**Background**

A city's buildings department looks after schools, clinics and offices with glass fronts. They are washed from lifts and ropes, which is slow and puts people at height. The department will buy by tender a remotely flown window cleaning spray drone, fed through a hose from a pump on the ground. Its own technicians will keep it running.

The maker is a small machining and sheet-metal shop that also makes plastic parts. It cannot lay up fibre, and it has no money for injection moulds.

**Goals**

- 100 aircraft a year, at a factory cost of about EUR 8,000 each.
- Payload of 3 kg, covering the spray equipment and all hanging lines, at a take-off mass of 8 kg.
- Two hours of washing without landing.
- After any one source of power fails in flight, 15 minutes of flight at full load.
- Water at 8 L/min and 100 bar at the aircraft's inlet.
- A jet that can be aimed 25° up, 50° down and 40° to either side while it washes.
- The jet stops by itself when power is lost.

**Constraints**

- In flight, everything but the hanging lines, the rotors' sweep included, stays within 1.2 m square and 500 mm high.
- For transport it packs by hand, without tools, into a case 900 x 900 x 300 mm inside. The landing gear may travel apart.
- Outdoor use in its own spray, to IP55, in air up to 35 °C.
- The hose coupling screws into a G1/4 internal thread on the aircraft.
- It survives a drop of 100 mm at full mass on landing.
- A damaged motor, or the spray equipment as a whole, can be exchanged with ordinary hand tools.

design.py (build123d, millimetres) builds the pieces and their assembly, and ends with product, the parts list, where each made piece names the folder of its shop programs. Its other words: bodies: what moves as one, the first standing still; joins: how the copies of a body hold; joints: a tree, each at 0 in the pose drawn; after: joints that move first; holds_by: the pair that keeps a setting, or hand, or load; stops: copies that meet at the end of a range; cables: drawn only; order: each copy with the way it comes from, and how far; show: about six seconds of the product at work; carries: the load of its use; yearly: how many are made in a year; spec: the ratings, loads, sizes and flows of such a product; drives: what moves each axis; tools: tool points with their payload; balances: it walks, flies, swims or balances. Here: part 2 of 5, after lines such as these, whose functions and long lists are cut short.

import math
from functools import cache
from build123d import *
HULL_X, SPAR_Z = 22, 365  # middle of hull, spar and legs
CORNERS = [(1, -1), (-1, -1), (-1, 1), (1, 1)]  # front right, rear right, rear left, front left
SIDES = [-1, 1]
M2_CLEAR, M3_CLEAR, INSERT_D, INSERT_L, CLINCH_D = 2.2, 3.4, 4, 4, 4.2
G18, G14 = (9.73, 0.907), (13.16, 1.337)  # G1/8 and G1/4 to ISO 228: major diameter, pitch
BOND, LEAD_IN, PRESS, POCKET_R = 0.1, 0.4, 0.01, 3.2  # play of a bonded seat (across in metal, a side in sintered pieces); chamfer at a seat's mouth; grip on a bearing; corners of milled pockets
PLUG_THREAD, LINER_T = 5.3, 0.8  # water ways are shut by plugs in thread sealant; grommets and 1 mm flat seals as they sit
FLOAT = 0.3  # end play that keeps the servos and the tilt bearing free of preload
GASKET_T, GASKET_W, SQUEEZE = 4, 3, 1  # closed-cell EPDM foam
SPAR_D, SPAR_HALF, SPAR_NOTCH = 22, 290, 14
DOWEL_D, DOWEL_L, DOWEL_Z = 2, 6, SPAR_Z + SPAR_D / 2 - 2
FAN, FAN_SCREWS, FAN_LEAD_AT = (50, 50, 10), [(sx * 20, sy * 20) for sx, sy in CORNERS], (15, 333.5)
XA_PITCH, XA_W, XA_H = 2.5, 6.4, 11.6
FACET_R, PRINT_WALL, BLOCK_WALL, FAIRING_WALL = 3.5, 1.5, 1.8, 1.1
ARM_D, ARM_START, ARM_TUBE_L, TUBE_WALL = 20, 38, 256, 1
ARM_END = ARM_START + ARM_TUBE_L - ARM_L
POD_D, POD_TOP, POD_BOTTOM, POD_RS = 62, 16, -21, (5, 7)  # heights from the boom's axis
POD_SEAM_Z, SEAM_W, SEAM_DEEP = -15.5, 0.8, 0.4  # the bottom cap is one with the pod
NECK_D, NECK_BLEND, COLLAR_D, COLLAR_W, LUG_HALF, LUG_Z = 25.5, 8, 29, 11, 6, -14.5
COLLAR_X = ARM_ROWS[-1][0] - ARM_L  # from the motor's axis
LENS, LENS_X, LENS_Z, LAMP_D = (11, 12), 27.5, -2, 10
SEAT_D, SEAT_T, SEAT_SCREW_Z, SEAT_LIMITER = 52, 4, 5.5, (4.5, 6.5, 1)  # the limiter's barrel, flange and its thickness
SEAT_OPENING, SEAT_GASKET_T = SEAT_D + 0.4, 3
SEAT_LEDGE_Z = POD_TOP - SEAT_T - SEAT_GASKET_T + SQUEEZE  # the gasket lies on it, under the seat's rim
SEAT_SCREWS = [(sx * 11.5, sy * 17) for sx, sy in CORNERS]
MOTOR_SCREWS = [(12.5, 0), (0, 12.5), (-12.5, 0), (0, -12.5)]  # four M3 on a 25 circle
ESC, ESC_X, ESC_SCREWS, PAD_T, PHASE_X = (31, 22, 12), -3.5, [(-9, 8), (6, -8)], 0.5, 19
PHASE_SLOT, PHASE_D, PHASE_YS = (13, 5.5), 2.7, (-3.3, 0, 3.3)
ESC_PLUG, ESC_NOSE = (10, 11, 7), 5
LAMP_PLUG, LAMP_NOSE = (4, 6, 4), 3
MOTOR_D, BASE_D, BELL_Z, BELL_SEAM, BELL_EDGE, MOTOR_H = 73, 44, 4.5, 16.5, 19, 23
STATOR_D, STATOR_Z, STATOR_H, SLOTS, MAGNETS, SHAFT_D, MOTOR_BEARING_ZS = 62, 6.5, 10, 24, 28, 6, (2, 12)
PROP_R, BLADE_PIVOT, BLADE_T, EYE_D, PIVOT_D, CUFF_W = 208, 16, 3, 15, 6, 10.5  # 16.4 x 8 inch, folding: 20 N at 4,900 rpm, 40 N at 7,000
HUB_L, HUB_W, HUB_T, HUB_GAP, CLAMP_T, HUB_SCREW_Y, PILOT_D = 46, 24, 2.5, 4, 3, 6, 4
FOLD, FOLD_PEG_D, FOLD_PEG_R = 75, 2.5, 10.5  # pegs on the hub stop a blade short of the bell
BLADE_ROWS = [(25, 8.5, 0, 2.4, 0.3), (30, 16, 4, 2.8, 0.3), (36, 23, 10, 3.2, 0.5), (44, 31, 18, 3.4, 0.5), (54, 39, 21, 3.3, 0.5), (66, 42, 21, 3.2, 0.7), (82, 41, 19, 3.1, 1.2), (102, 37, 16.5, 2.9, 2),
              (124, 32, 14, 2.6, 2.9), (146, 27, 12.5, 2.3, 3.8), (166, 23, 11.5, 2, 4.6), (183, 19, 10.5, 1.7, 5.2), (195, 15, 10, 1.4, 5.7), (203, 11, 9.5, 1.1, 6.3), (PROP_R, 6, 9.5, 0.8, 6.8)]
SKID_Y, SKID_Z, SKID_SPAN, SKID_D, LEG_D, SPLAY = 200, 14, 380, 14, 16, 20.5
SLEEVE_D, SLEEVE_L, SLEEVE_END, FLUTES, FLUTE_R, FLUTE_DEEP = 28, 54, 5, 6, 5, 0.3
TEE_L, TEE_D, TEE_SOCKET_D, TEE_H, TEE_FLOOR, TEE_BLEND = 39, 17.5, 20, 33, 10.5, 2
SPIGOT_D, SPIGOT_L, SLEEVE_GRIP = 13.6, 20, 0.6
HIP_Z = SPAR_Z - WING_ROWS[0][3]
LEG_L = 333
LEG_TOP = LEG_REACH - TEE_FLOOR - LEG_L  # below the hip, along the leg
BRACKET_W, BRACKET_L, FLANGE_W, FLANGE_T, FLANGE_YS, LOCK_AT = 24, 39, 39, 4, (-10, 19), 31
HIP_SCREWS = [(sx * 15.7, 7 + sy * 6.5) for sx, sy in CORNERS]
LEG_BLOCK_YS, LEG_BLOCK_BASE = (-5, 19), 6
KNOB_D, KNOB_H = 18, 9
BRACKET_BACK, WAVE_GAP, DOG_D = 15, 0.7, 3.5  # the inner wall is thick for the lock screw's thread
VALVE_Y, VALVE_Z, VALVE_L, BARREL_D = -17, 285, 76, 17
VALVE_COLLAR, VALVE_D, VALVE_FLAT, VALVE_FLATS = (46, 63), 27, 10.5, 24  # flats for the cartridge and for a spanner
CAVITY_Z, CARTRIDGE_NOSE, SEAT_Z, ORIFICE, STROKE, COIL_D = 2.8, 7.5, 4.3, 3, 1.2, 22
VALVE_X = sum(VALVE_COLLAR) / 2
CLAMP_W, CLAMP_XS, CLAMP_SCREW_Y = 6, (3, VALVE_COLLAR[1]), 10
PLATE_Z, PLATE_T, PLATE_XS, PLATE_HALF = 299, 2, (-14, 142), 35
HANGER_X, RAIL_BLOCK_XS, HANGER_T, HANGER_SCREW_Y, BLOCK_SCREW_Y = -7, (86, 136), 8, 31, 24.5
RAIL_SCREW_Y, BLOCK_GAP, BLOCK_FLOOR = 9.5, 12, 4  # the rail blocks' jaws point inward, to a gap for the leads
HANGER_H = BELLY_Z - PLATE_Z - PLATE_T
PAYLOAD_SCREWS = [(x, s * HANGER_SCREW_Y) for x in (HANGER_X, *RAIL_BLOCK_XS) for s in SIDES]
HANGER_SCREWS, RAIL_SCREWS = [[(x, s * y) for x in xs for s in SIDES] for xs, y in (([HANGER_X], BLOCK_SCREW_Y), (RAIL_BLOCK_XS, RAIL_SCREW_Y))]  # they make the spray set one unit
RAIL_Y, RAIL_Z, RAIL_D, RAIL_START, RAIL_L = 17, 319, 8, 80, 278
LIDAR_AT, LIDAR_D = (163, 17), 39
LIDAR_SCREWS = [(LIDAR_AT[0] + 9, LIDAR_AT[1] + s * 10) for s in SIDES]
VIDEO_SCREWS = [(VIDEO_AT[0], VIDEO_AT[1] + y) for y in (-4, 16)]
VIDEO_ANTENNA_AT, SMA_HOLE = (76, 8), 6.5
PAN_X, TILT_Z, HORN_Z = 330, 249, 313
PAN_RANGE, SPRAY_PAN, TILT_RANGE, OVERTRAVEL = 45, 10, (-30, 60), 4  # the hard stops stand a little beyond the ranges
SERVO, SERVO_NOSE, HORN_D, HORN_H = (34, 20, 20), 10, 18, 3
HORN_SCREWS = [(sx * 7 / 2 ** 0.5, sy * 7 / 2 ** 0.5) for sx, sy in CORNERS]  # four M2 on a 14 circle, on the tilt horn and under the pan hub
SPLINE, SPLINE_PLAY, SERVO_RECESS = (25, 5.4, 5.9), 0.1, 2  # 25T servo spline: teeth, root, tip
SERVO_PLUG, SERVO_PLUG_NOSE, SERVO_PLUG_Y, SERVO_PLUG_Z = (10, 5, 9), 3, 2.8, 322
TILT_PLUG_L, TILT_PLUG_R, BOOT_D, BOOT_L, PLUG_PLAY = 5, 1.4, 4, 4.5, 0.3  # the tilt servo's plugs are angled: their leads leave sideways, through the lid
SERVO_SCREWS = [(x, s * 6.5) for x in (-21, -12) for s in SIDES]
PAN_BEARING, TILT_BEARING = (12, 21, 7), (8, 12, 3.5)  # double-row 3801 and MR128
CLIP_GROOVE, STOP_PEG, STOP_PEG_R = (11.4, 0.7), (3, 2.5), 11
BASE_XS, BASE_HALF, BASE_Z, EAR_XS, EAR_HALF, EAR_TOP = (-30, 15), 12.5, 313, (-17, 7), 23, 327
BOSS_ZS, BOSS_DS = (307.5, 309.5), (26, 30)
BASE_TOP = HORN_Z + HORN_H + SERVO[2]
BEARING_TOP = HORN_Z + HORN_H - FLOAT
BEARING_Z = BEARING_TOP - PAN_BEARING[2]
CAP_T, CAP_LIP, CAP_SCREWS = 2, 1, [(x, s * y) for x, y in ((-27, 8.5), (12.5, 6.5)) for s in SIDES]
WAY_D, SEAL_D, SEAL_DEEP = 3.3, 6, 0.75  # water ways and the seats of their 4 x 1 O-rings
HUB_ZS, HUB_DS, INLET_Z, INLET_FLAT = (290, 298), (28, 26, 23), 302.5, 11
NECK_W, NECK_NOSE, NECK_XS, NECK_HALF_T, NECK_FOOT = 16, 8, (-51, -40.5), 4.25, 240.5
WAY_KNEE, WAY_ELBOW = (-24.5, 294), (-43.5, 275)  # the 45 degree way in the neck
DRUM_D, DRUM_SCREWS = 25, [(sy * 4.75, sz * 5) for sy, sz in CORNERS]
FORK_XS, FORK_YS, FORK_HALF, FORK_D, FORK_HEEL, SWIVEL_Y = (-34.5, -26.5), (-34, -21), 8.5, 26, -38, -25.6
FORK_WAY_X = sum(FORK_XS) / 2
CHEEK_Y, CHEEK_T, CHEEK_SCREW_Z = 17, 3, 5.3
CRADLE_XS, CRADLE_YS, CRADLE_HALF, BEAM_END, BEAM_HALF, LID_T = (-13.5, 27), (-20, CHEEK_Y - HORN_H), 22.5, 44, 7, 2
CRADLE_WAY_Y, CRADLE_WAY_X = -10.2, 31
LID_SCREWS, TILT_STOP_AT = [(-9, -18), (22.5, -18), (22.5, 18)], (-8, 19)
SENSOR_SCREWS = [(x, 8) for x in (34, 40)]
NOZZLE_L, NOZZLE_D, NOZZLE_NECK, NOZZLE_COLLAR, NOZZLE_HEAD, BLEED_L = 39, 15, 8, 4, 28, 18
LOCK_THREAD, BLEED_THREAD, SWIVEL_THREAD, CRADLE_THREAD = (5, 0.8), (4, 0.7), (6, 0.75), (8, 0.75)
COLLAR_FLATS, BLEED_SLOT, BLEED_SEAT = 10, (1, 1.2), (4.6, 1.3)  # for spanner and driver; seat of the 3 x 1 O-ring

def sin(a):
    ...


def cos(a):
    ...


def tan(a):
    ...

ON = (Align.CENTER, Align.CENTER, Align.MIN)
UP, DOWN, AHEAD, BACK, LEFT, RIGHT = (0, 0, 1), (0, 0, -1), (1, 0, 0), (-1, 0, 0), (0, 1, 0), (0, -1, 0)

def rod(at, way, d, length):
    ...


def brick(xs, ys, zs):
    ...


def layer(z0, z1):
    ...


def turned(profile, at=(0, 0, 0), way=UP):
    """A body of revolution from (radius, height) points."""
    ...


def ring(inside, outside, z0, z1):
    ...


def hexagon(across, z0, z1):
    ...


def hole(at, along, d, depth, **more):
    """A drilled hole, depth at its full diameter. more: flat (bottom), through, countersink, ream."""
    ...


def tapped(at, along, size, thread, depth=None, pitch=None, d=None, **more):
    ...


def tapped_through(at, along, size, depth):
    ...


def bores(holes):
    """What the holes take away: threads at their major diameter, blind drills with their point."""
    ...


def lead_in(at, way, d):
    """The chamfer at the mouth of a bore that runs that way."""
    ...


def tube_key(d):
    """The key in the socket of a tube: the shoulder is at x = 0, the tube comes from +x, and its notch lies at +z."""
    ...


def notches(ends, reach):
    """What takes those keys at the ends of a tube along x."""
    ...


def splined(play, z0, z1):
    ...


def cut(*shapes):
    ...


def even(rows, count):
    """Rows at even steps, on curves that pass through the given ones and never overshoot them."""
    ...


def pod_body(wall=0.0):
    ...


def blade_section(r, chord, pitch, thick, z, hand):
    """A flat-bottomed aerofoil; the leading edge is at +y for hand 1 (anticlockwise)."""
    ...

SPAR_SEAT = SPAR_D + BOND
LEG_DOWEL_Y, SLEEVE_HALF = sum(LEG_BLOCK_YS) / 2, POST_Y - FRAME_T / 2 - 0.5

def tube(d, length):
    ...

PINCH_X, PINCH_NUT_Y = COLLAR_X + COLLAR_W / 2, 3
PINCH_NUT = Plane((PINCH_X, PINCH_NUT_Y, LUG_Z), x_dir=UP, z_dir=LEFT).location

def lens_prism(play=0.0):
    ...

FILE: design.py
def make_pod():
    seat_z = POD_TOP - SEAT_T
    neck = [(0, 0), (COLLAR_D / 2 - 1.5, 0), (COLLAR_D / 2, 1.5), (COLLAR_D / 2, COLLAR_W - 1.5), (NECK_D / 2, COLLAR_W + 1), (NECK_D / 2, -COLLAR_X), (0, -COLLAR_X)]
    with BuildPart() as pod:
        add([pod_body(), turned(neck, (COLLAR_X, 0, 0), AHEAD)])
        fillet(pod.edges().filter_by(GeomType.BSPLINE), NECK_BLEND)
        with BuildSketch(Plane.XZ) as lug:
            with Locations((PINCH_X, LUG_Z + 3)):
                SlotOverall(14.5, 8.5, rotation=90)
        extrude(lug.sketch, LUG_HALF, both=True)
        keep = [rod((x, y, POD_BOTTOM), UP, SEAT_LIMITER[1] + 2.8, seat_z - POD_BOTTOM) for x, y in SEAT_SCREWS] + [brick((LENS_X - 1.2, POD_D), (-POD_D, POD_D), (POD_BOTTOM, POD_TOP)), layer(seat_z + 1, POD_TOP)]
        keep += [brick((x - 0.8, x + 0.8), sorted((y, 2 * y)), (POD_BOTTOM, seat_z + 1)) for x, y in SEAT_SCREWS]
        keep.append(ring(SEAT_OPENING - 2 * GASKET_W, SEAT_OPENING + 2 * PRINT_WALL, SEAT_LEDGE_Z - PRINT_WALL, POD_TOP - 1))
        cut(pod_body(PRINT_WALL).cut(*keep), rod((0, 0, seat_z), UP, SEAT_OPENING, SEAT_T), ring(SEAT_OPENING - 2 * GASKET_W, SEAT_OPENING, SEAT_LEDGE_Z, seat_z))
        for x, y in SEAT_SCREWS:
            cut(rod((x, y, POD_BOTTOM), UP, SEAT_LIMITER[1] + 0.4, SEAT_SCREW_Z + SEAT_LIMITER[2] - POD_BOTTOM), rod((x, y, 0), UP, SEAT_LIMITER[0] + 0.2, POD_TOP))
        cut(ring(POD_D - 2 * SEAM_DEEP, POD_D + 2, POD_SEAM_Z - SEAM_W / 2, POD_SEAM_Z + SEAM_W / 2))
        # socket for the arm tube: a shoulder, a key and a pinch collar; 48 mm of it are bonded, so nothing crosses the bore in which the leads run
        cut(rod((COLLAR_X, 0, 0), AHEAD, ARM_D + 2 * BOND, ARM_END - COLLAR_X).cut(Pos(ARM_END, 0, 0) * Rot(0, 0, 180) * tube_key(ARM_D)))
        cut(turned([(0, 0), (ARM_D / 2 + 0.6, 0), (ARM_D / 2 - 0.4, 1), (0, 1)], (COLLAR_X, 0, 0), AHEAD), rod((ARM_END, 0, 0), AHEAD, ARM_D - 4, 5))
        cut(brick((COLLAR_X, COLLAR_X + 26), (-0.75, 0.75), (-COLLAR_D, 0)), rod((PINCH_X, -LUG_HALF, LUG_Z), LEFT, M3_CLEAR, 2 * LUG_HALF))
        cut(rod((PINCH_X, -LUG_HALF, LUG_Z), RIGHT, 6.2, 8), PINCH_NUT * hexagon(5.7, 0, 11))
        cut(lens_prism(0.2), rod((LENS_X, 0, LENS_Z), BACK, LAMP_D + 2 * BOND, 3), rod((0, 0, POD_BOTTOM), UP, 2, 3))
    return pod.part


def make_pod_lens():
    with BuildPart() as lens:
        add(pod_body() & lens_prism())
    return lens.part


def make_seat_gasket():
    with BuildPart() as gasket:
        with BuildSketch() as band:
            Circle(SEAT_OPENING / 2)
            Circle(SEAT_OPENING / 2 - GASKET_W, mode=Mode.SUBTRACT)
        extrude(band.sketch, SEAT_GASKET_T)
    return gasket.part


SEAT_HOLES = [*[hole((x, y, 0), UP, M3_CLEAR, SEAT_T, through=True, countersink=6.8) for x, y in MOTOR_SCREWS],
              *[tapped_through((x, y, 0), UP, 3, SEAT_T) for x, y in SEAT_SCREWS], *[tapped_through((x, y, 0), UP, 2, SEAT_T) for x, y in ESC_SCREWS]]


def make_motor_seat():
    with BuildPart() as seat:
        with BuildSketch() as plan:
            Circle(SEAT_D / 2)
            with Locations((PHASE_X, 0)):
                SlotOverall(*PHASE_SLOT, rotation=90, mode=Mode.SUBTRACT)
        extrude(plan.sketch, SEAT_T)
        cut(bores(SEAT_HOLES))
    return seat.part


# ================================================================ propellers
HUB_SCREWS = [(0, s * HUB_SCREW_Y) for s in SIDES]
PIVOTS = [(s * BLADE_PIVOT, 0) for s in SIDES]
HUB_TOP = HUB_T + HUB_GAP
PROP_HUB_HOLES = [hole((0, 0, HUB_TOP), DOWN, PILOT_D, HUB_TOP, through=True, ream=True), *[hole((x, y, HUB_TOP), DOWN, M3_CLEAR, HUB_TOP, through=True) for x, y in HUB_SCREWS],
                  *[tapped_through((x, y, HUB_TOP), DOWN, 3, HUB_TOP) for x, y in PIVOTS]]
CLAMP_PLATE_HOLES = [hole((x, y, CLAMP_T), DOWN, M3_CLEAR, CLAMP_T, through=True, countersink=6.8) for x, y in HUB_SCREWS + PIVOTS]


PEG_TURN = FOLD + math.degrees(math.asin((CUFF_W + FOLD_PEG_D) / 2 / FOLD_PEG_R))
FOLD_PEGS = [(sx * (BLADE_PIVOT + FOLD_PEG_R * cos(PEG_TURN)), sy * FOLD_PEG_R * sin(PEG_TURN)) for sx, sy in CORNERS]


def hub_plan():
    quarter = [(HUB_L / 2, 4.5), (BLADE_PIVOT - 3, HUB_W / 2)]
    with BuildSketch() as plan:
        Polygon(*quarter, *[(-x, y) for x, y in quarter[::-1]], *[(-x, -y) for x, y in quarter], *[(x, -y) for x, y in quarter[::-1]], align=None)
        fillet(plan.vertices(), 6)
    return plan.sketch


def make_propeller_hub():
    plan = hub_plan()
    with BuildPart() as hub:
        extrude(plan, HUB_T)
        with BuildSketch(Plane.XY.offset(HUB_T)) as posts:
            SlotCenterToCenter(2 * HUB_SCREW_Y, 8, rotation=90)
            for places, d in ((PIVOTS, PIVOT_D), (FOLD_PEGS, FOLD_PEG_D)):
                with Locations(*places):
                    Circle(d / 2)
        extrude(posts.sketch, HUB_GAP)
        cut(bores(PROP_HUB_HOLES))
    return hub.part


def make_clamp_plate():
    plan = hub_plan()
    with BuildPart() as plate:
        extrude(plan, CLAMP_T)
        cut(bores(CLAMP_PLATE_HOLES))
    return plate.part


def blade(hand):
    """Bought in balanced pairs. Its origin is on the pivot, under the eye."""
    with BuildPart() as piece:
        with BuildSketch(Plane.XZ) as cuff:
            Polygon((0, 0), (FOLD_PEG_R - 1, 0), (EYE_D, 0.9), (EYE_D, 1.3), (FOLD_PEG_R - 1, BLADE_T), (0, BLADE_T), align=None)
        extrude(cuff.sketch, CUFF_W / 2, both=True)
        add([Solid.make_loft([blade_section(*row, hand) for row in even(BLADE_ROWS, 36)]), rod((0, 0, 0), UP, EYE_D, BLADE_T)])
        cut(rod((0, 0, 0), UP, PIVOT_D + 0.1, BLADE_T))
    return piece.part


def make_anticlockwise_blade():
    return blade(1)


def make_clockwise_blade():
    return blade(-1)


# ================================================================ landing gear
LEG_BLOCK_HOLES = [*[tapped_through((x, y, 0), UP, 3, LEG_BLOCK_BASE + 1.5) for x, y in HIP_SCREWS], hole((0, LEG_DOWEL_Y, SPAR_Z - HIP_Z + SPAR_D / 2 + 2), DOWN, DOWEL_D + 0.05, 2.2, through=True)]


def make_leg_block():
    """Its origin is the hip, y outward."""
    rise = SPAR_Z - HIP_Z
    with BuildPart() as block:
        with BuildSketch(Plane.XZ.offset(-LEG_BLOCK_YS[0])) as face:
            Rectangle(FLANGE_W, LEG_BLOCK_BASE, align=(Align.CENTER, Align.MIN))
            Rectangle(SPAR_D + 4, rise, align=(Align.CENTER, Align.MIN))
            fillet(face.vertices().filter_by(lambda v: abs(v.Y - LEG_BLOCK_BASE) < 0.1 and abs(v.X) < FLANGE_W / 2 - 1), 4.3)
            with Locations((0, rise)):
                Circle(SPAR_D / 2 + 2)
                Circle(SPAR_SEAT / 2, mode=Mode.SUBTRACT)
        extrude(face.sketch, LEG_BLOCK_YS[0] - LEG_BLOCK_YS[1])
        cut(bores(LEG_BLOCK_HOLES), lead_in((0, LEG_BLOCK_YS[0], rise), LEFT, SPAR_SEAT))
    return block.part


LEVEL = Rot(-SPLAY, 0, 0)  # the hip's level frame, seen from the leg's
BRACKET_HOLES = [*[hole((LEVEL * Pos(x, y, 0)).position, (0, -sin(SPLAY), -cos(SPLAY)), M3_CLEAR, FLANGE_T, through=True) for x, y in HIP_SCREWS],
                 tapped_through((0, -BRACKET_BACK, -LOCK_AT), LEFT, 5, BRACKET_BACK - LEG_D / 2 + 0.5)]
LEG_SEAT, WINDOW_R = LEG_D + BOND, 1.8
BRACKET_WINDOWS = [(-16, 12, 5, 2), (-28.5, 13, 13, 2.5)]  # on the outer face: middle, width, height, depth


def make_leg_bracket():
    """Its origin is the hip, z up the leg, y outward."""
    def level(y, z):
        return tuple((LEVEL * Pos(0, y, z)).position)[1:]
    half, (inner, outer) = BRACKET_W / 2, FLANGE_YS
    crook = level((half + FLANGE_T * sin(SPLAY)) / cos(SPLAY), -FLANGE_T)
    with BuildPart() as bracket:
        with BuildSketch(Plane.YZ) as side:
            Polygon((-BRACKET_BACK, -BRACKET_L), (half, -BRACKET_L), crook, level(outer, -FLANGE_T), level(outer, 0), level(inner, 0), level(inner, (inner * cos(SPLAY) + BRACKET_BACK) / -sin(SPLAY)), align=None)
            fillet(side.vertices().sort_by_distance((*crook, 0))[0], 2.8)
        extrude(side.sketch, half, both=True)
        add(LEVEL * brick((-FLANGE_W / 2, FLANGE_W / 2), FLANGE_YS, (-FLANGE_T, 0)))
        cut(rod((0, 0, -LEG_TOP), DOWN, LEG_SEAT, BRACKET_L), lead_in((0, 0, -BRACKET_L), UP, LEG_SEAT))
        for z, w, h, deep in BRACKET_WINDOWS:
            with BuildSketch(Plane.XZ.offset(-BRACKET_W / 2)) as window:
                with Locations((0, z)):
                    RectangleRounded(w, h, WINDOW_R)
            extrude(window.sketch, deep, mode=Mode.SUBTRACT)
        cut(bores(BRACKET_HOLES))
    return bracket.part


DOG_HOLE, LOCK_SEAT = DOG_D + 0.1, WAVE_GAP + BRACKET_BACK - LEG_D / 2
LOCK_L, LOCK_THREAD_END = LOCK_SEAT + LEG_D - 0.2, LOCK_SEAT - (LOCK_THREAD[0] - DOG_HOLE) / 2
LOCK_SCREW = [(0, -LOCK_L), (DOG_D / 2 - 0.3, -LOCK_L), (DOG_D / 2, 0.3 - LOCK_L), (DOG_D / 2, -LOCK_SEAT - 0.05), (2.5, -LOCK_THREAD_END), (2.5, -1.6), (1.9, -1.6), (1.9, 0), (5, 0), (5, 2),
              (KNOB_D / 2 - 1, 3), (KNOB_D / 2, 4), (KNOB_D / 2, KNOB_H + 1), (KNOB_D / 2 - 1, KNOB_H + 2), (0, KNOB_H + 2)]


def make_lock_screw():
    """A knurled knob on a wave washer. Its long dog crosses the near wall of the leg before its thread can start; its cone then clamps the leg in the socket."""
    with BuildPart() as knob:
        add(turned(LOCK_SCREW))
    return knob.part


LEG_HOLES = [hole((LOCK_AT - LEG_TOP, 0, LEG_D / 2), DOWN, DOG_HOLE, LEG_D, through=True)]


def make_leg():
    """The notch at its foot sets the skid square to the lock's hole, so the leg fits either way round."""
    foot = notches([LEG_L], LEG_D)
    with BuildPart() as leg:
        add(tube(LEG_D, LEG_L))
        cut(foot, bores(LEG_HOLES))
    return leg.part


SKID_L = SKID_SPAN - 2 * SLEEVE_END


def make_skid():
    return tube(SKID_D, SKID_L)


def make_tee():
    with BuildPart() as tee:
        add([turned([(0, 0), (TEE_D / 2 - 0.6, 0), (TEE_D / 2, 1), (TEE_D / 2, TEE_L - 1), (TEE_D / 2 - 0.6, TEE_L), (0, TEE_L)], (-TEE_L / 2, 0, 0), AHEAD),
             turned([(0, 0), (TEE_D / 2 - 1.5, 0), (TEE_SOCKET_D / 2, TEE_FLOOR + 1), (TEE_SOCKET_D / 2, TEE_H - 5), (TEE_SOCKET_D / 2 - 0.7, TEE_H), (0, TEE_H)])])
        fillet([edge for edge in tee.edges() if edge.geom_type == GeomType.BSPLINE], TEE_BLEND)
        key = Plane((0, 0, TEE_FLOOR), x_dir=UP, z_dir=RIGHT).location * tube_key(LEG_D)
        cut(rod((-TEE_L / 2, 0, 0), AHEAD, SKID_D + 2 * BOND, TEE_L), rod((0, 0, TEE_FLOOR), UP, LEG_D + 2 * BOND, TEE_H).cut(key))
        add(turned([(0, 0), (SPIGOT_D / 2, 0), (SPIGOT_D / 2, SPIGOT_L - 1), (SPIGOT_D / 2 - 0.6, SPIGOT_L), (0, SPIGOT_L)], (0, 0, TEE_FLOOR)))
        cut(rod((0, 0, 0), UP, 6, TEE_H))
    return tee.part


def make_sleeve():
    """Its outer end is at z = 0."""
    with BuildPart() as sleeve:
        Cylinder(SLEEVE_D / 2, SLEEVE_L, align=ON)
        fillet(sleeve.edges().filter_by(GeomType.CIRCLE), 4.5)
        cut(rod((0, 0, SLEEVE_END), UP, SKID_D - SLEEVE_GRIP, SLEEVE_L), rod((0, 0, 0), UP, 9, SLEEVE_END))
        with BuildSketch() as flutes:  # they run out at both ends
            with PolarLocations(SLEEVE_D / 2 + FLUTE_R - FLUTE_DEEP, FLUTES):
                Circle(FLUTE_R)
        extrude(flutes.sketch, SLEEVE_L, mode=Mode.SUBTRACT)
    return sleeve.part


# ================================================================ spray set
CLAMP_SCREWS = [(x + CLAMP_W / 2, VALVE_Y + s * CLAMP_SCREW_Y) for x in CLAMP_XS for s in SIDES]


def make_payload_plate():
    with BuildPart() as plate:
        with BuildSketch() as plan:
            with Locations((sum(PLATE_XS) / 2, 0)):
                RectangleRounded(PLATE_XS[1] - PLATE_XS[0], 2 * PLATE_HALF, 4)
            with Locations((LIDAR_AT[0] - 15, LIDAR_AT[1])):
                RectangleRounded(62, 2 * (PLATE_HALF - LIDAR_AT[1]), 8)
            for places, d in ((PAYLOAD_SCREWS + HANGER_SCREWS + RAIL_SCREWS + CLAMP_SCREWS + LIDAR_SCREWS + VIDEO_SCREWS, M3_CLEAR), ([(VALVE_X, VALVE_Y)], COIL_D + 1),
                              ([LIDAR_AT], 8), ([VIDEO_ANTENNA_AT], SMA_HOLE), ([(56, 17)], 22)):
                with Locations(*places):
                    Circle(d / 2, mode=Mode.SUBTRACT)
            with Locations((sum(RAIL_BLOCK_XS) / 2, 0)):
                RectangleRounded(34, 46, 6, mode=Mode.SUBTRACT)
        extrude(plan.sketch, PLATE_T)
    return plate.part


RAIL_RISE, SLIT_W = RAIL_Z - PLATE_Z - PLATE_T, 2
PAYLOAD_HOLES = [hole((0, s * HANGER_SCREW_Y, HANGER_H), DOWN, M3_CLEAR, HANGER_H, through=True) for s in SIDES]
HANGER_HOLES = PAYLOAD_HOLES + [tapped((0, s * BLOCK_SCREW_Y, 0), UP, 3, 7.5) for s in SIDES]
JAW_T = HANGER_H - RAIL_RISE - SLIT_W / 2
RAIL_BLOCK_HOLES = PAYLOAD_HOLES + [h for s in SIDES for h in (hole((0, s * RAIL_SCREW_Y, 0), UP, M3_CLEAR, RAIL_RISE - SLIT_W / 2, through=True), tapped_through((0, s * RAIL_SCREW_Y, HANGER_H), DOWN, 3, JAW_T))]
RAIL_HOLES = [hole((HANGER_T / 2, s * RAIL_Y, RAIL_RISE), BACK, RAIL_D, HANGER_T, through=True, ream=True, countersink=RAIL_D + 2 * LEAD_IN) for s in SIDES]


def make_hanger():
    with BuildPart() as hanger:
        with BuildSketch(Plane.YZ) as face:
            with Locations((0, HANGER_H / 2)):
                RectangleRounded(2 * PLATE_HALF, HANGER_H, 2)
                with GridLocations(14.5, 12, 3, 2):
                    RectangleRounded(12, 9, POCKET_R, mode=Mode.SUBTRACT)
        extrude(face.sketch, HANGER_T / 2, both=True)
        cut(bores(HANGER_HOLES))
    return hanger.part


def make_rail_block():
    """The payload screws pass through its solid ends. The rail screws, at 0.4 N m, fix it on the plate and draw the inner jaws onto the rails."""
    with BuildPart() as block:
        with BuildSketch(Plane.YZ) as face:
            with Locations((0, HANGER_H / 2)):
                RectangleRounded(2 * PLATE_HALF, HANGER_H, 2)
            with Locations((0, BLOCK_FLOOR)):
                RectangleRounded(BLOCK_GAP, 2 * HANGER_H, 4.2, align=(Align.CENTER, Align.MIN), mode=Mode.SUBTRACT)
            with Locations((0, RAIL_RISE)):
                Rectangle(2 * RAIL_Y, SLIT_W, mode=Mode.SUBTRACT)
        extrude(face.sketch, HANGER_T / 2, both=True)
        cut(bores(RAIL_BLOCK_HOLES + RAIL_HOLES))
    return block.part


def make_rail():
    return tube(RAIL_D, RAIL_L)


CLAMP_TOP, BARREL_SEAT = PLATE_Z - VALVE_Z, BARREL_D + BOND
VALVE_CLAMP_HOLES = [*[tapped((0, s * CLAMP_SCREW_Y, CLAMP_TOP), DOWN, 3, 5, 6) for s in SIDES], tapped_through((0, 0, -VALVE_D / 2), UP, 3, (VALVE_D - BARREL_D) / 2 + 0.5)]


def make_valve_clamp():
    with BuildPart() as clamp:
        with BuildSketch(Plane.YZ) as face:
            Circle(VALVE_D / 2)
            Rectangle(VALVE_D, CLAMP_TOP, align=(Align.CENTER, Align.MIN))
            Circle(BARREL_SEAT / 2, mode=Mode.SUBTRACT)
        extrude(face.sketch, CLAMP_W / 2, both=True)
        cut(bores(VALVE_CLAMP_HOLES), [lead_in((s * CLAMP_W / 2, 0, 0), (-s, 0, 0), BARREL_SEAT) for s in SIDES])
    return clamp.part


VALVE_PROFILE = [(0, 0), (BARREL_D / 2 - 0.5, 0), (BARREL_D / 2, 0.5), (BARREL_D / 2, VALVE_COLLAR[0]), (VALVE_D / 2 - 1, VALVE_COLLAR[0]), (VALVE_D / 2, VALVE_COLLAR[0] + 1), (VALVE_D / 2, VALVE_COLLAR[1] - 1),
                 (VALVE_D / 2 - 1, VALVE_COLLAR[1]), (BARREL_D / 2, VALVE_COLLAR[1]), (BARREL_D / 2, VALVE_L - 0.5), (BARREL_D / 2 - 0.5, VALVE_L), (0, VALVE_L)]
STRAINER_SEAT, STRAINER_RIM = 14, 3.3
VALVE_HOLES = [tapped((0, 0, 0), AHEAD, G14[0], 11.5, STRAINER_SEAT, G14[1], flat=True), hole((0, 0, 0), AHEAD, 8, VALVE_X - CARTRIDGE_NOSE / 2, flat=True),
               tapped((VALVE_L, 0, 0), BACK, G18[0], 8, 9.5, G18[1], flat=True), hole((VALVE_L, 0, 0), BACK, WAY_D, VALVE_L - VALVE_X),
               tapped((VALVE_X, 0, VALVE_FLAT), DOWN, 12, 6, VALVE_FLAT - CAVITY_Z, 1, flat=True), hole((VALVE_X, 0, VALVE_FLAT), DOWN, ORIFICE, VALVE_FLAT)]


def make_valve_body():
    with BuildPart() as valve:
        add(turned(VALVE_PROFILE, way=AHEAD))
        cut(layer(VALVE_FLAT, VALVE_D), [brick((0, VALVE_L), sorted((s * VALVE_FLATS / 2, s * VALVE_D)), (-VALVE_D, VALVE_D)) for s in SIDES], bores(VALVE_HOLES))
    return valve.part


# ================================================================ head
SERVO_MID = SERVO_NOSE - SERVO[0] / 2
SERVO_POCKET, SERVO_ROOM = (SERVO[0] + 0.4, SERVO[1] + 0.4, POCKET_R), SERVO[2] + FLOAT
# from above, each with its floor: the bearing's way in, its seat, and the bore of the lip that carries it
BASE_STEPS = [(PAN_BEARING[1] + 1.4, BEARING_TOP), (PAN_BEARING[1] - PRESS, BEARING_Z), (PAN_BEARING[1] - 2.5, BOSS_ZS[0])]
PLUG_WAY = 2 * SERVO_PLUG_Y + SERVO_PLUG[1] + 1
RAIL_SET_X = sum(EAR_XS) / 2
HEAD_BASE_HOLES = [*[tapped((x, y, BASE_TOP), DOWN, 2, 5) for x, y in CAP_SCREWS], *[tapped_through((RAIL_SET_X, s * RAIL_Y, EAR_TOP), DOWN, 3, EAR_TOP - RAIL_Z - 3) for s in SIDES],
                   *[hole((EAR_XS[1] + 2, s * RAIL_Y, RAIL_Z), BACK, RAIL_D + BOND, EAR_XS[1] - EAR_XS[0] + 4, through=True) for s in SIDES]]


def base_plan(more=0):
    with BuildSketch() as plan:
        with Locations((sum(BASE_XS) / 2, 0)):
            RectangleRounded(BASE_XS[1] - BASE_XS[0] + 2 * more, 2 * (BASE_HALF + more), 4.5 + more)
    return plan.sketch


def make_head_base():
    plan = base_plan()
    with BuildPart() as base:
        extrude(Pos(0, 0, BASE_Z) * plan, BASE_TOP - BASE_Z)
        with BuildSketch(Plane.XY.offset(BASE_Z)) as ears:
            add(plan)
            with Locations((RAIL_SET_X, 0)):
                Rectangle(EAR_XS[1] - EAR_XS[0], 2 * EAR_HALF)
            fillet(ears.vertices().filter_by(lambda v: abs(abs(v.Y) - BASE_HALF) < 0.1 and min(abs(v.X - x) for x in EAR_XS) < 0.1), POCKET_R)
        extrude(ears.sketch, EAR_TOP - BASE_Z)
        add([*[rod((0, 0, z), UP, d, BASE_Z + 1.5 - z) for z, d in zip(BOSS_ZS, BOSS_DS)], rod((0, STOP_PEG_R, BOSS_ZS[0]), DOWN, *STOP_PEG)])
        with BuildSketch(Plane.XY.offset(BASE_TOP - SERVO_ROOM)) as pocket:
            with Locations((SERVO_MID, 0)):
                RectangleRounded(*SERVO_POCKET)
        extrude(pocket.sketch, SERVO_ROOM, mode=Mode.SUBTRACT)
        cut(brick((BASE_XS[0], SERVO_MID), (-PLUG_WAY / 2, PLUG_WAY / 2), (BEARING_TOP, BASE_TOP)), *[rod((0, 0, z), UP, d, BASE_TOP - z) for d, z in BASE_STEPS])
        cut(lead_in((0, 0, BEARING_TOP), DOWN, BASE_STEPS[1][0]), bores(HEAD_BASE_HOLES))
    return base.part


HEAD_CAP_HOLES = [hole((x, y, CAP_T), DOWN, M2_CLEAR, CAP_T, through=True, countersink=4.5) for x, y in CAP_SCREWS + SERVO_SCREWS]


def make_head_cap():
    plan = base_plan(CAP_LIP)
    with BuildPart() as cap:
        extrude(plan, CAP_T)
        cut(bores(HEAD_CAP_HOLES))
    return cap.part


HUB_FACE, HUB_SEAT, HUB_SHOULDER = BOSS_ZS[0] - FLOAT, (PAN_BEARING[0] + PRESS) / 2, PAN_BEARING[0] / 2 + 1.25
HUB_TOP_Z = BEARING_TOP + CLIP_GROOVE[1] + 0.9
PAN_HUB_PROFILE = [(0, HUB_ZS[0]), (HUB_DS[0] / 2 - 0.5, HUB_ZS[0]), (HUB_DS[0] / 2, HUB_ZS[0] + 0.5), (HUB_DS[0] / 2, HUB_ZS[1]), (HUB_DS[1] / 2, HUB_ZS[1] + 1), (HUB_DS[2] / 2, HUB_FACE),
                   (HUB_SHOULDER, HUB_FACE), (HUB_SHOULDER, BEARING_Z), (HUB_SEAT, BEARING_Z), (HUB_SEAT, BEARING_TOP), (CLIP_GROOVE[0] / 2, BEARING_TOP), (CLIP_GROOVE[0] / 2, BEARING_TOP + CLIP_GROOVE[1]),
                   (HUB_SEAT, BEARING_TOP + CLIP_GROOVE[1]), (HUB_SEAT, HUB_TOP_Z - 0.3), (HUB_SEAT - 0.3, HUB_TOP_Z), (0, HUB_TOP_Z)]
SPLINE_Z = HORN_Z - 0.5
PAN_HUB_HOLES = [hole((0, 0, HUB_TOP_Z), DOWN, SPLINE[1] + SPLINE_PLAY, 8), *[tapped((x, y, HUB_ZS[1]), UP, 2, 5) for x, y in HORN_SCREWS],
                 hole((0, 0, HUB_ZS[1]), UP, SEAL_D, SEAL_DEEP, flat=True), hole((0, 0, HUB_ZS[1]), UP, WAY_D, INLET_Z - HUB_ZS[1]),
                 hole((-INLET_FLAT, 0, INLET_Z), AHEAD, WAY_D, INLET_FLAT), tapped((-INLET_FLAT, 0, INLET_Z), AHEAD, 6, 6.2, 7.4, 0.75),
                 hole((INLET_FLAT, 0, INLET_Z), BACK, *BLEED_SEAT, flat=True), tapped((INLET_FLAT, 0, INLET_Z), BACK, 4, 7.2, INLET_FLAT)]
NECK_SLOT = NECK_W + 0.1
STOP_SLOT = (STOP_PEG[0] + 0.6, STOP_PEG[1])  # the base's peg runs in an arc, whose ends stop the pan
STOP_END = PAN_RANGE + OVERTRAVEL - math.degrees((STOP_SLOT[0] - STOP_PEG[0]) / 2 / STOP_PEG_R)

def make_pan_hub():
    """A shoulder and a clip hold it in its bearing, which takes the head's weight and the jet's moment; the servo's spline only turns it."""
    with BuildPart() as hub:
        add(turned(PAN_HUB_PROFILE))
        with BuildSketch(Plane.XY.offset(HUB_ZS[0])) as slot:
            with Locations((NECK_NOSE + POCKET_R - 20, 0)):
                RectangleRounded(40, NECK_SLOT, POCKET_R)
        extrude(slot.sketch, HUB_ZS[1] - HUB_ZS[0], mode=Mode.SUBTRACT)
        with BuildSketch(Plane.XY.offset(HUB_FACE)) as arc:
            SlotArc(Edge.make_circle(STOP_PEG_R, start_angle=90 - STOP_END, end_angle=90 + STOP_END), STOP_SLOT[0])
        extrude(arc.sketch, -STOP_SLOT[1], mode=Mode.SUBTRACT)
        cut([brick(sorted((s * INLET_FLAT, s * HUB_DS[0])), (-HUB_DS[0], HUB_DS[0]), (HUB_ZS[1], HUB_FACE)) for s in SIDES], bores(PAN_HUB_HOLES), splined(SPLINE_PLAY, SPLINE_Z, HUB_TOP_Z))
    return hub.part


BLEED_SCREW = [(0, -6), (1.6, -6), (2, -5.6), (2, -1.4), (1.5, -1.4), (1.5, 0), (3, 0), (3, 9), (3.5, 10), (3.5, BLEED_L - 1), (2.5, BLEED_L), (0, BLEED_L)]


def make_bleed_screw():
    with BuildPart() as screw:
        add(turned(BLEED_SCREW))
        cut(brick((-5, 5), (-BLEED_SLOT[0] / 2, BLEED_SLOT[0] / 2), (BLEED_L - BLEED_SLOT[1], BLEED_L)))
    return screw.part


SLOPE_WAY = Vector(1, 0, 1).normalized()
SLOPE_MOUTH = Vector(NECK_XS[0], 0, WAY_ELBOW[1] - (WAY_ELBOW[0] - NECK_XS[0]))
SLOPE_PLUG, DEEP_WAY = SLOPE_MOUTH + SLOPE_WAY * 2.8, dict(d=3.4, depth=34)
NECK_HOLES = [tapped((NECK_NOSE, 0, WAY_KNEE[1]), BACK, 4, PLUG_THREAD, NECK_NOSE - WAY_KNEE[0]), tapped((WAY_ELBOW[0], 0, NECK_FOOT), UP, 4, PLUG_THREAD, **DEEP_WAY),
              hole(SLOPE_MOUTH - SLOPE_WAY * 3, SLOPE_WAY, 5, 5.8, flat=True), tapped(SLOPE_PLUG, SLOPE_WAY, 4, PLUG_THREAD, **DEEP_WAY),
              hole((0, 0, HUB_ZS[1]), DOWN, WAY_D, HUB_ZS[1] - WAY_KNEE[1]), hole((NECK_XS[1], 0, TILT_Z), BACK, WAY_D, NECK_XS[1] - WAY_ELBOW[0]),
              *[hole((x, y, HUB_ZS[1]), DOWN, M2_CLEAR, HUB_ZS[1] - HUB_ZS[0], through=True) for x, y in HORN_SCREWS],
              *[hole((NECK_XS[0], y, TILT_Z + z), AHEAD, M2_CLEAR, NECK_XS[1] - NECK_XS[0], through=True) for y, z in DRUM_SCREWS],
              *[hole((NECK_XS[0], y, TILT_Z + z), AHEAD, 4.2, 2.2, flat=True) for y, z in DRUM_SCREWS]]


def make_neck():
    def on_slope(side, x=None, z=None):
        shift = WAY_KNEE[1] - WAY_KNEE[0] + side * NECK_HALF_T / cos(45)
        return (z - shift, z) if x is None else (x, x + shift)
    bends = [on_slope(1, z=HUB_ZS[1]), on_slope(1, x=NECK_XS[0]), on_slope(-1, x=NECK_XS[1]), on_slope(-1, z=HUB_ZS[0])]
    with BuildPart() as neck:
        with BuildSketch(Plane.XZ) as side:
            Polygon((NECK_NOSE, HUB_ZS[1]), *bends[:2], (NECK_XS[0], NECK_FOOT), (NECK_XS[1], NECK_FOOT), *bends[2:], (NECK_NOSE, HUB_ZS[0]), align=None)
            fillet(side.vertices().filter_by(lambda v: v.Y > NECK_FOOT + 1 and v.X < 0), 6)
        extrude(side.sketch, NECK_W / 2, both=True)
        cut(bores(NECK_HOLES))
    return neck.part


DRUM_XS = (NECK_XS[0], FORK_XS[0] + 1.5)
DRUM_PROFILE = [(0, DRUM_XS[0]), (DRUM_D / 2 - 1, DRUM_XS[0]), (DRUM_D / 2, DRUM_XS[0] + 1), (DRUM_D / 2, DRUM_XS[1] - 0.5), (DRUM_D / 2 - 0.5, DRUM_XS[1]), (0, DRUM_XS[1])]
DRUM_HOLES = [*[hole((NECK_XS[1], y, z), AHEAD, d, FORK_XS[0] - NECK_XS[1], through=True) for (y, z), d in [((0, 0), WAY_D), *[(p, M2_CLEAR) for p in DRUM_SCREWS]]],
              hole((NECK_XS[1], 0, 0), AHEAD, SEAL_D, SEAL_DEEP, flat=True), hole((FORK_XS[0], 0, 0), BACK, SEAL_D, SEAL_DEEP, flat=True)]


def make_drum():
    """Crossed slots clock the fork to the neck."""
    with BuildPart() as drum:
        add(turned(DRUM_PROFILE, way=AHEAD))
        cut(brick((DRUM_XS[0], NECK_XS[1]), (-NECK_SLOT / 2, NECK_SLOT / 2), (-DRUM_D, DRUM_D)), brick((FORK_XS[0], 0), (-DRUM_D, DRUM_D), (-FORK_HALF - 0.05, FORK_HALF + 0.05)), bores(DRUM_HOLES))
    return drum.part


SWIVEL_BORE = TILT_BEARING[0] + 0.1
FORK_STEPS = [(TILT_BEARING[1] - 1.5, TILT_BEARING[2] + 0.3), (TILT_BEARING[1] - PRESS, TILT_BEARING[2])]  # relief for the inner ring, bearing seat
GALLERY, SEAL_GROOVE = (9.6, 3), (9.6, 1.3)  # the two 8 x 1 O-rings lie in the fork, so that neither passes an edge
SEAL_YS = [SWIVEL_Y + s * (GALLERY[1] / 2 + 1 + SEAL_GROOVE[1] / 2) for s in SIDES]
FORK_HOLES = [hole((0, FORK_YS[0], 0), LEFT, SWIVEL_BORE, FORK_YS[1] - FORK_YS[0], through=True, ream=True),
              tapped((FORK_WAY_X, FORK_YS[0], 0), LEFT, 4, PLUG_THREAD, -FORK_YS[0], d=DEEP_WAY["d"]), tapped((FORK_HEEL, SWIVEL_Y, 0), AHEAD, 4, PLUG_THREAD, **DEEP_WAY), hole((FORK_XS[0], 0, 0), AHEAD, WAY_D, FORK_WAY_X - FORK_XS[0]),
              *[tapped_through((FORK_XS[0], y, z), AHEAD, 2, FORK_XS[1] - FORK_XS[0]) for y, z in DRUM_SCREWS], *[tapped((FORK_WAY_X, CHEEK_Y, s * CHEEK_SCREW_Z), RIGHT, 3, 6) for s in SIDES]]


def fork_side(heel):
    with BuildSketch(Plane.XZ) as side:
        Circle(FORK_D / 2)
        Rectangle(-heel, 2 * FORK_HALF, align=(Align.MAX, Align.CENTER))
        fillet(side.vertices().filter_by(lambda v: heel + 1 < v.X < 0), 8)
    return side.sketch


def make_fork():
    side = fork_side(FORK_HEEL)
    with BuildPart() as fork:
        extrude(Pos(0, FORK_YS[1], 0) * side, FORK_YS[1] - FORK_YS[0], RIGHT)
        add(brick(FORK_XS, (FORK_YS[1], CHEEK_Y), (-FORK_HALF, FORK_HALF)))
        cut([rod((0, FORK_YS[0], 0), LEFT, d, deep) for d, deep in FORK_STEPS], rod((0, SWIVEL_Y - GALLERY[1] / 2, 0), LEFT, *GALLERY), [rod((0, y - SEAL_GROOVE[1] / 2, 0), LEFT, *SEAL_GROOVE) for y in SEAL_YS])
        cut(lead_in((0, FORK_YS[0], 0), LEFT, FORK_STEPS[1][0]), bores(FORK_HOLES))
    return fork.part


CHEEK_HOLES = [*[hole((x, CHEEK_T, z), RIGHT, M2_CLEAR, CHEEK_T, through=True) for x, z in HORN_SCREWS], *[hole((FORK_WAY_X, CHEEK_T, s * CHEEK_SCREW_Z), RIGHT, M3_CLEAR, CHEEK_T, through=True) for s in SIDES]]


# the head of a screw in the cradle meets the cheek's bar past the upper end of the tilt, and its lug past the lower one
LUG_W, TILT_STOP_R = 5, math.hypot(*TILT_STOP_AT)
LUG_TURN = math.degrees(math.atan2(TILT_STOP_AT[1], TILT_STOP_AT[0]) - math.asin((5.5 + LUG_W) / 2 / TILT_STOP_R)) - TILT_RANGE[1] - OVERTRAVEL


def make_cheek():
    side = fork_side(FORK_XS[0])
    with BuildPart() as cheek:
        with BuildSketch(Plane.XZ) as lug:
            SlotArc(Edge.make_line((0, 0), ((TILT_STOP_R + 1) * cos(LUG_TURN), (TILT_STOP_R + 1) * sin(LUG_TURN))), LUG_W)
        extrude(side, CHEEK_T, LEFT)
        extrude(lug.sketch, CHEEK_T, LEFT)
        cut(bores(CHEEK_HOLES))
    return cheek.part


# the pin's origin is on the cradle's flank, z outward
PIN_THREAD, PIN_L, PIN_WAY, PIN_PILOT = 7.4, CRADLE_YS[0] - FORK_YS[0], CRADLE_YS[0] - SWIVEL_Y, (7.5, 1.5)
PIN_R, PILOT_R, WAIST_R, WAIST_HALF, RAMP = (TILT_BEARING[0] - 0.01) / 2, (PIN_PILOT[0] - 0.03) / 2, 3.6, 1.3, 20
WAIST_ZS = [PIN_WAY + s * (WAIST_HALF + (PIN_R - WAIST_R) / tan(RAMP)) for s in SIDES]
PIN_RELIEF = -PIN_PILOT[1] - 1.3
PIN_PROFILE = [(0, -PIN_THREAD), (2.6, -PIN_THREAD), (3, 0.4 - PIN_THREAD), (3, PIN_RELIEF), (2.4, PIN_RELIEF), (2.4, -PIN_PILOT[1]), (PILOT_R - 0.15, -PIN_PILOT[1]), (PILOT_R, 0.4 - PIN_PILOT[1]),
               (PILOT_R, 0.2), (PIN_R, 0.2 + (PIN_R - PILOT_R) / tan(RAMP)), (PIN_R, WAIST_ZS[0]), (WAIST_R, PIN_WAY - WAIST_HALF), (WAIST_R, PIN_WAY + WAIST_HALF), (PIN_R, WAIST_ZS[1]),
               (PIN_R, PIN_L + FLOAT), (6, PIN_L + FLOAT), (6, PIN_L + 1.5), (5.5, PIN_L + 2), (0, PIN_L + 2)]
PIN_HOLES = [hole((0, 0, -PIN_THREAD), UP, 3, PIN_THREAD + PIN_WAY + 0.5), hole((-WAIST_R, 0, PIN_WAY), AHEAD, 2.5, 2 * WAIST_R, through=True),
             *[hole((0, s * 3.2, PIN_L + 2), DOWN, 1.5, 1.2, flat=True) for s in SIDES]]


def make_swivel_pin():
    """The water enters at a waist between two O-rings, which meet only its ramps on the way in. A pilot centres it in the cradle; the holes in the cap take a pin spanner."""
    with BuildPart() as pin:
        add(turned(PIN_PROFILE))
        cut(bores(PIN_HOLES))
    return pin.part


CRADLE_HOLES = [tapped((0, CRADLE_YS[0], 0), LEFT, 6, 8.6, 11.5, 0.75, flat=True), tapped((BEAM_END, CRADLE_WAY_Y, 0), BACK, 5, 6.5, BEAM_END - 2), tapped((CRADLE_WAY_X, CRADLE_YS[0], 0), LEFT, 4, PLUG_THREAD, -CRADLE_YS[0]),
                tapped((BEAM_END, 0, 0), BACK, 8, 10.3, 12.5, 0.75), tapped((TILT_STOP_AT[0], CRADLE_YS[1], TILT_STOP_AT[1]), RIGHT, 3, 7.5),
                *[tapped_through((x, y, BEAM_HALF), DOWN, 2, 2 * BEAM_HALF) for x, y in SENSOR_SCREWS], *[tapped((x, CRADLE_YS[1], z), RIGHT, 2, 5) for x, z in LID_SCREWS]]
CRADLE_PANELS = [(1, s * 16, 21, 8) for s in SIDES]  # shallow panels on the right flank: x, z, length, height
# the bay for the tilt servo's plugs opens from its pocket toward the nozzle, and ends short of the water ways
SOCKETS_X, BOOT_X = SERVO[0] - SERVO_NOSE, SERVO[0] - SERVO_NOSE + TILT_PLUG_L / 2
BAY_XS, BAY_HALF, BAY_R = (SOCKETS_X - 4, SOCKETS_X + TILT_PLUG_L + PLUG_PLAY), SERVO_PLUG_Y + SERVO_PLUG[1] / 2 + PLUG_PLAY, TILT_PLUG_R + PLUG_PLAY
BAY_DEEP = SERVO_PLUG_Z - HORN_Z - HORN_H + SERVO_PLUG[2] / 2 + PLUG_PLAY


def cradle_side(beam):
    with BuildSketch(Plane.XZ) as side:
        with Locations((sum(CRADLE_XS) / 2, 0)):
            RectangleRounded(CRADLE_XS[1] - CRADLE_XS[0], 2 * CRADLE_HALF, 4)
        if beam:
            Rectangle(BEAM_END, 2 * BEAM_HALF, align=(Align.MIN, Align.CENTER))
            fillet(side.vertices().filter_by(lambda v: abs(v.X - CRADLE_XS[1]) < 0.1 and abs(abs(v.Y) - BEAM_HALF) < 0.1), 4.2)
    return side.sketch


def make_cradle():
    side = cradle_side(True)
    with BuildPart() as cradle:
        extrude(Pos(0, CRADLE_YS[0], 0) * side, CRADLE_YS[1] - CRADLE_YS[0], LEFT)
        with BuildSketch(Plane.XZ.offset(-CRADLE_YS[1])) as pockets:
            with Locations((-SERVO_MID, 0)):
                RectangleRounded(*SERVO_POCKET)
            with Locations(*[(7.5, s * 16.5) for s in SIDES]):
                RectangleRounded(23.5, 8, POCKET_R)
        extrude(pockets.sketch, SERVO_ROOM, mode=Mode.SUBTRACT)
        with BuildSketch(Plane.XZ.offset(-CRADLE_YS[1])) as bay:
            with Locations((sum(BAY_XS) / 2, 0)):
                RectangleRounded(BAY_XS[1] - BAY_XS[0], 2 * BAY_HALF, BAY_R)
        extrude(bay.sketch, BAY_DEEP, mode=Mode.SUBTRACT)
        with BuildSketch(Plane.XZ.offset(-CRADLE_YS[0])) as panels:
            for x, z, length, height in CRADLE_PANELS:
                with Locations((x, z)):
                    RectangleRounded(length, height, POCKET_R)
        extrude(panels.sketch, -1, mode=Mode.SUBTRACT)
        cut(rod((0, CRADLE_YS[0], 0), LEFT, *PIN_PILOT), bores(CRADLE_HOLES))
    return cradle.part


LID_HOLES = [*[hole((x, LID_T, z), RIGHT, M2_CLEAR, LID_T, through=True, countersink=4.5) for x, z in LID_SCREWS + [(-x, z) for x, z in SERVO_SCREWS]],
             hole((TILT_STOP_AT[0], LID_T, TILT_STOP_AT[1]), RIGHT, M3_CLEAR, LID_T, through=True)]


def make_cradle_lid():
    """The notch in its front edge passes the plugs' boots, so no lead has to be threaded through it."""
    side, reach = cradle_side(False), BOOT_D / 2 + PLUG_PLAY
    with BuildPart() as lid:
        extrude(side, LID_T, LEFT)
        with BuildSketch(Plane.XZ) as notch:
            with Locations((BOOT_X - reach, 0)):
                RectangleRounded(4 * reach, 2 * (SERVO_PLUG_Y + reach), reach, align=(Align.MIN, Align.CENTER))
        extrude(notch.sketch, LID_T, LEFT, mode=Mode.SUBTRACT)
        cut(rod((0, 0, 0), LEFT, HORN_D + 1, LID_T), bores(LID_HOLES))
    return lid.part


NOZZLE_THREAD = 9.3
NOZZLE_PROFILE = [(0, -NOZZLE_THREAD), (3.5, -NOZZLE_THREAD), (4, 0.5 - NOZZLE_THREAD), (4, -1.3), (3.4, -1.3), (3.4, 0), (6, 0), (6, NOZZLE_COLLAR), (NOZZLE_NECK / 2, NOZZLE_COLLAR + 2), (NOZZLE_NECK / 2, 16),
                  (NOZZLE_D / 2, NOZZLE_HEAD), (NOZZLE_D / 2, NOZZLE_L - 3), (NOZZLE_D / 2 - 1.7, NOZZLE_L), (0, NOZZLE_L)]
NOZZLE_HOLES = [tapped((0, 0, NOZZLE_L), DOWN, G18[0], 8, 9.5, G18[1]), hole((0, 0, NOZZLE_L), DOWN, 4, 24), hole((0, 0, -NOZZLE_THREAD), UP, 4, NOZZLE_L + NOZZLE_THREAD - 23)]


def make_nozzle():
    with BuildPart() as nozzle:
        add(turned(NOZZLE_PROFILE))
        cut(bores(NOZZLE_HOLES), [brick((-8, 8), sorted((s * COLLAR_FLATS / 2, s * 8)), (0, NOZZLE_COLLAR + 1)) for s in SIDES])
    return nozzle.part


# ================================================================ bought parts
def one(*shapes, less=()):
    with BuildPart() as piece:
        add(list(shapes))
        cut(*less)
    return piece.part


def block(size, radius, z=0.0, x=0.0):
    return Pos(x, 0, z) * extrude(RectangleRounded(size[0], size[1], radius), size[2])


@cache
def screw(standard, d, length):
    shank = [(0, -length), (0.38 * d, -length), (d / 2, 0.12 * d - length)]
    cap = {2: 3.8, 3: 5.5, 4: 7, 5: 8.5}[d] / 2
    head = {"ISO4762": [(d / 2, 0), (cap, 0), (cap, 0.9 * d), (cap - 0.08 * d, d)], "ISO7380": [(d / 2, 0), (2.85, 0), (2.85, 0.25), (2.6, 0.66), (2, 1.2), (1.25, 1.65)],
            "ISO10642": [(d / 2, -0.62 * d), (1.12 * d, 0)], "ISO4026": [(d / 2, 0)]}[standard]
    key = {"ISO4762": {2: 1.5, 3: 2.5}, "ISO7380": {3: 2}, "ISO10642": {2: 1.3, 3: 2}, "ISO4026": {3: 1.5, 4: 2, 5: 2.5}}[standard][d]
    top = head[-1][1]
    return one(turned([*shank, *head, (0, top)]), less=[hexagon(key, top - 0.4 * d, top)])


def o_ring(bore, cord):
    return one(Solid.make_torus((bore + cord) / 2, cord / 2))


def nut(across, bore, height):
    return one(hexagon(across, 0, height), less=[rod((0, 0, 0), UP, bore, height)])


def pins(places, d, z0, z1):
    return [rod((x, y, z0), UP, d, z1 - z0) for x, y in places]


def make_motor_base():
    seats = pins([(0, 0)], 13, MOTOR_BEARING_ZS[0] - 2, MOTOR_BEARING_ZS[0] + 5) + pins([(0, 0)], 13, MOTOR_BEARING_ZS[1], MOTOR_BEARING_ZS[1] + 5)
    profile = [(5.6, 0), (BASE_D / 2 - 1, 0), (BASE_D / 2, 1), (BASE_D / 2, 3.5), (16, 5), (16, STATOR_Z + STATOR_H), (14.5, STATOR_Z + STATOR_H), (14.5, 6.5), (8.5, 6.5), (8.5, 17), (5.6, 17)]
    return one(turned(profile), less=[*seats, *pins(MOTOR_SCREWS, 3, 0, 5.5), brick((PHASE_X - 2, BASE_D), (-6, 6), (0, 6))])


def make_motor_stator():
    with BuildPart() as stator:
        with BuildSketch(Plane.XY.offset(STATOR_Z)) as iron:
            Circle(STATOR_D / 2)
            Circle(16, mode=Mode.SUBTRACT)
            with PolarLocations(STATOR_D / 2 - 5, SLOTS, 180 / SLOTS):
                Rectangle(12, 1.2, mode=Mode.SUBTRACT)
        extrude(iron.sketch, STATOR_H)
        with BuildSketch(Plane.XY.offset(STATOR_Z - 1.7)) as coils:
            with PolarLocations(25.2, SLOTS):
                Rectangle(8, 4)
        extrude(coils.sketch, STATOR_H + 3.4)
    return stator.part


def make_motor_bell():
    r = MOTOR_D / 2
    profile = [(0, 0.6), (SHAFT_D / 2, 0.6), (SHAFT_D / 2, 1.3), (2.5, 1.3), (2.5, 2), (SHAFT_D / 2, 2), (SHAFT_D / 2, 17), (4, 17), (4, 17.5), (9.5, 17.5), (11, MOTOR_H - 1.8), (r - 3, BELL_EDGE - 1), (r - 3, BELL_Z), (r - 0.6, BELL_Z), (r, BELL_Z + 0.6),
               (r, BELL_SEAM - SEAM_W / 2), (r - SEAM_DEEP, BELL_SEAM), (r, BELL_SEAM + SEAM_W / 2), (r, BELL_EDGE - 0.8), (r - 1.2, BELL_EDGE + 0.3), (12, MOTOR_H), (PILOT_D / 2, MOTOR_H), (PILOT_D / 2, MOTOR_H + 5), (0, MOTOR_H + 5)]
    with BuildPart() as bell:
        add(turned(profile))
        with BuildSketch(Plane.XY.offset(STATOR_Z)) as magnets:
            with PolarLocations(r - 4, MAGNETS):
                Rectangle(2.2, 5.8)
        extrude(magnets.sketch, STATOR_H)
        with BuildSketch(Plane.XY.offset(BELL_EDGE - 1.2)) as windows:
            with PolarLocations(23, 6, 30):
                Trapezoid(21, 15, 64, rotation=90, mode=Mode.ADD)
            fillet(windows.vertices(), 2.5)
        extrude(windows.sketch, 8, mode=Mode.SUBTRACT)
        cut(pins(HUB_SCREWS, 3, MOTOR_H - 5.5, MOTOR_H))
    return bell.part


def section(x0, x1, size, more=0.0):
    """A length of a plug's section, size being (length, width, height), larger by more a side."""
    return brick((x0, x1), *[(-s / 2 - more, s / 2 + more) for s in size[1:]])


def make_plug(size, nose):
    """Its body lies at +x, where the leads leave; its nose grips in the socket, whose mouth is at x = 0."""
    return one(section(0, size[0], size), section(-nose, 0, size, 0.03 - PLUG_STEP))


def make_tilt_plug():
    """The servo plug's angled form: its lead leaves by a boot toward +z, the horn's side."""
    body = section(0, TILT_PLUG_L, SERVO_PLUG)
    body = body.fillet(TILT_PLUG_R, body.edges().filter_by(Axis.Z).group_by(Axis.X)[-1])
    return one(body, section(-SERVO_PLUG_NOSE, 0, SERVO_PLUG, 0.03 - PLUG_STEP), rod((TILT_PLUG_L / 2, 0, SERVO_PLUG[2] / 2), UP, BOOT_D, BOOT_L))


def plug_room(size, nose):
    return section(-nose, 0, size, -PLUG_STEP)


def make_socket(size, mouth, nose):
    """It lies on the board, with its mouth at x = 0."""
    return one(section(-mouth - 2, 0, size), less=[plug_room(size, nose)])


def make_header(poles):
    return one(block((XA_PITCH * (poles + 1), XA_W, XA_H), 0.5))


PLUG_STEP = 0.8
SERVO_SOCKETS = [Pos(SERVO_NOSE - SERVO[0], s * SERVO_PLUG_Y, HORN_Z - SERVO_PLUG_Z) * Rot(0, 0, 180) for s in SIDES]
ESC_SOCKET = Pos(0, 0, -ESC_PLUG[2] / 2 - 0.5) * Rot(0, 0, 180)
LAMP_SOCKET = Pos(ESC_NOSE + 4, 0, -ESC_PLUG[2] / 2 - 0.5)  # in the front of the same socket block


def make_servo_case():
    holes = pins(SERVO_SCREWS, 2, -HORN_H - 5, -HORN_H) + pins(SERVO_SCREWS, 2, -HORN_H - SERVO[2], 5 - HORN_H - SERVO[2])
    sockets = [place * plug_room(SERVO_PLUG, SERVO_PLUG_NOSE) for place in SERVO_SOCKETS]
    return one(block(SERVO, 3, -HORN_H - SERVO[2], SERVO_MID), less=[*holes, *sockets, *pins(MIDDLE, 8.1, -HORN_H - 5, 0), *pins(MIDDLE, HORN_D + 0.4, -HORN_H - SERVO_RECESS, 0)])


def make_servo_horn():
    return one(rod((0, 0, 0), DOWN, HORN_D, HORN_H), rod((0, 0, 0), DOWN, 8, HORN_H + 5), less=pins(HORN_SCREWS, 2, -HORN_H, 0))


def make_servo_shaft():
    """The same servo's output without its horn."""
    return one(splined(0, -HORN_H - SERVO_RECESS, 0), *pins(MIDDLE, 8, -HORN_H - 5, -HORN_H - SERVO_RECESS))


def make_speed_controller():
    socket = ESC_SOCKET * section(-ESC_NOSE - 4, 0, ESC_PLUG).fuse(brick((-ESC_NOSE - 4, 0), (-ESC_PLUG[1] / 2, ESC_PLUG[1] / 2), (0, ESC_PLUG[2])))
    return one(block(ESC, 2, 0, ESC_X), socket, less=[ESC_SOCKET * plug_room(ESC_PLUG, ESC_NOSE), LAMP_SOCKET * plug_room(LAMP_PLUG, LAMP_NOSE), *pins(ESC_SCREWS, M2_CLEAR, 0, ESC[2])])


def make_fan():
    vanes = [Rot(0, 0, k * 360 / 7) * Pos(0, 0, 4.5) * Rot(25, 0, 0) * brick((8, 22), (-5, 5), (-0.5, 0.5)) for k in range(7)]
    struts = [Rot(0, 0, a) * brick((-FAN[0] / 2, FAN[0] / 2), (-1, 1), (FAN[2] - 1.5, FAN[2])) for a in (45, 135)]
    frame = block(FAN, 3).cut(*pins(MIDDLE, FAN[0] - 2.5, 0, FAN[2]))
    return one(frame, *pins(MIDDLE, 22, 1, FAN[2]), *vanes, *struts, less=pins(FAN_SCREWS, 3, 0, FAN[2]))
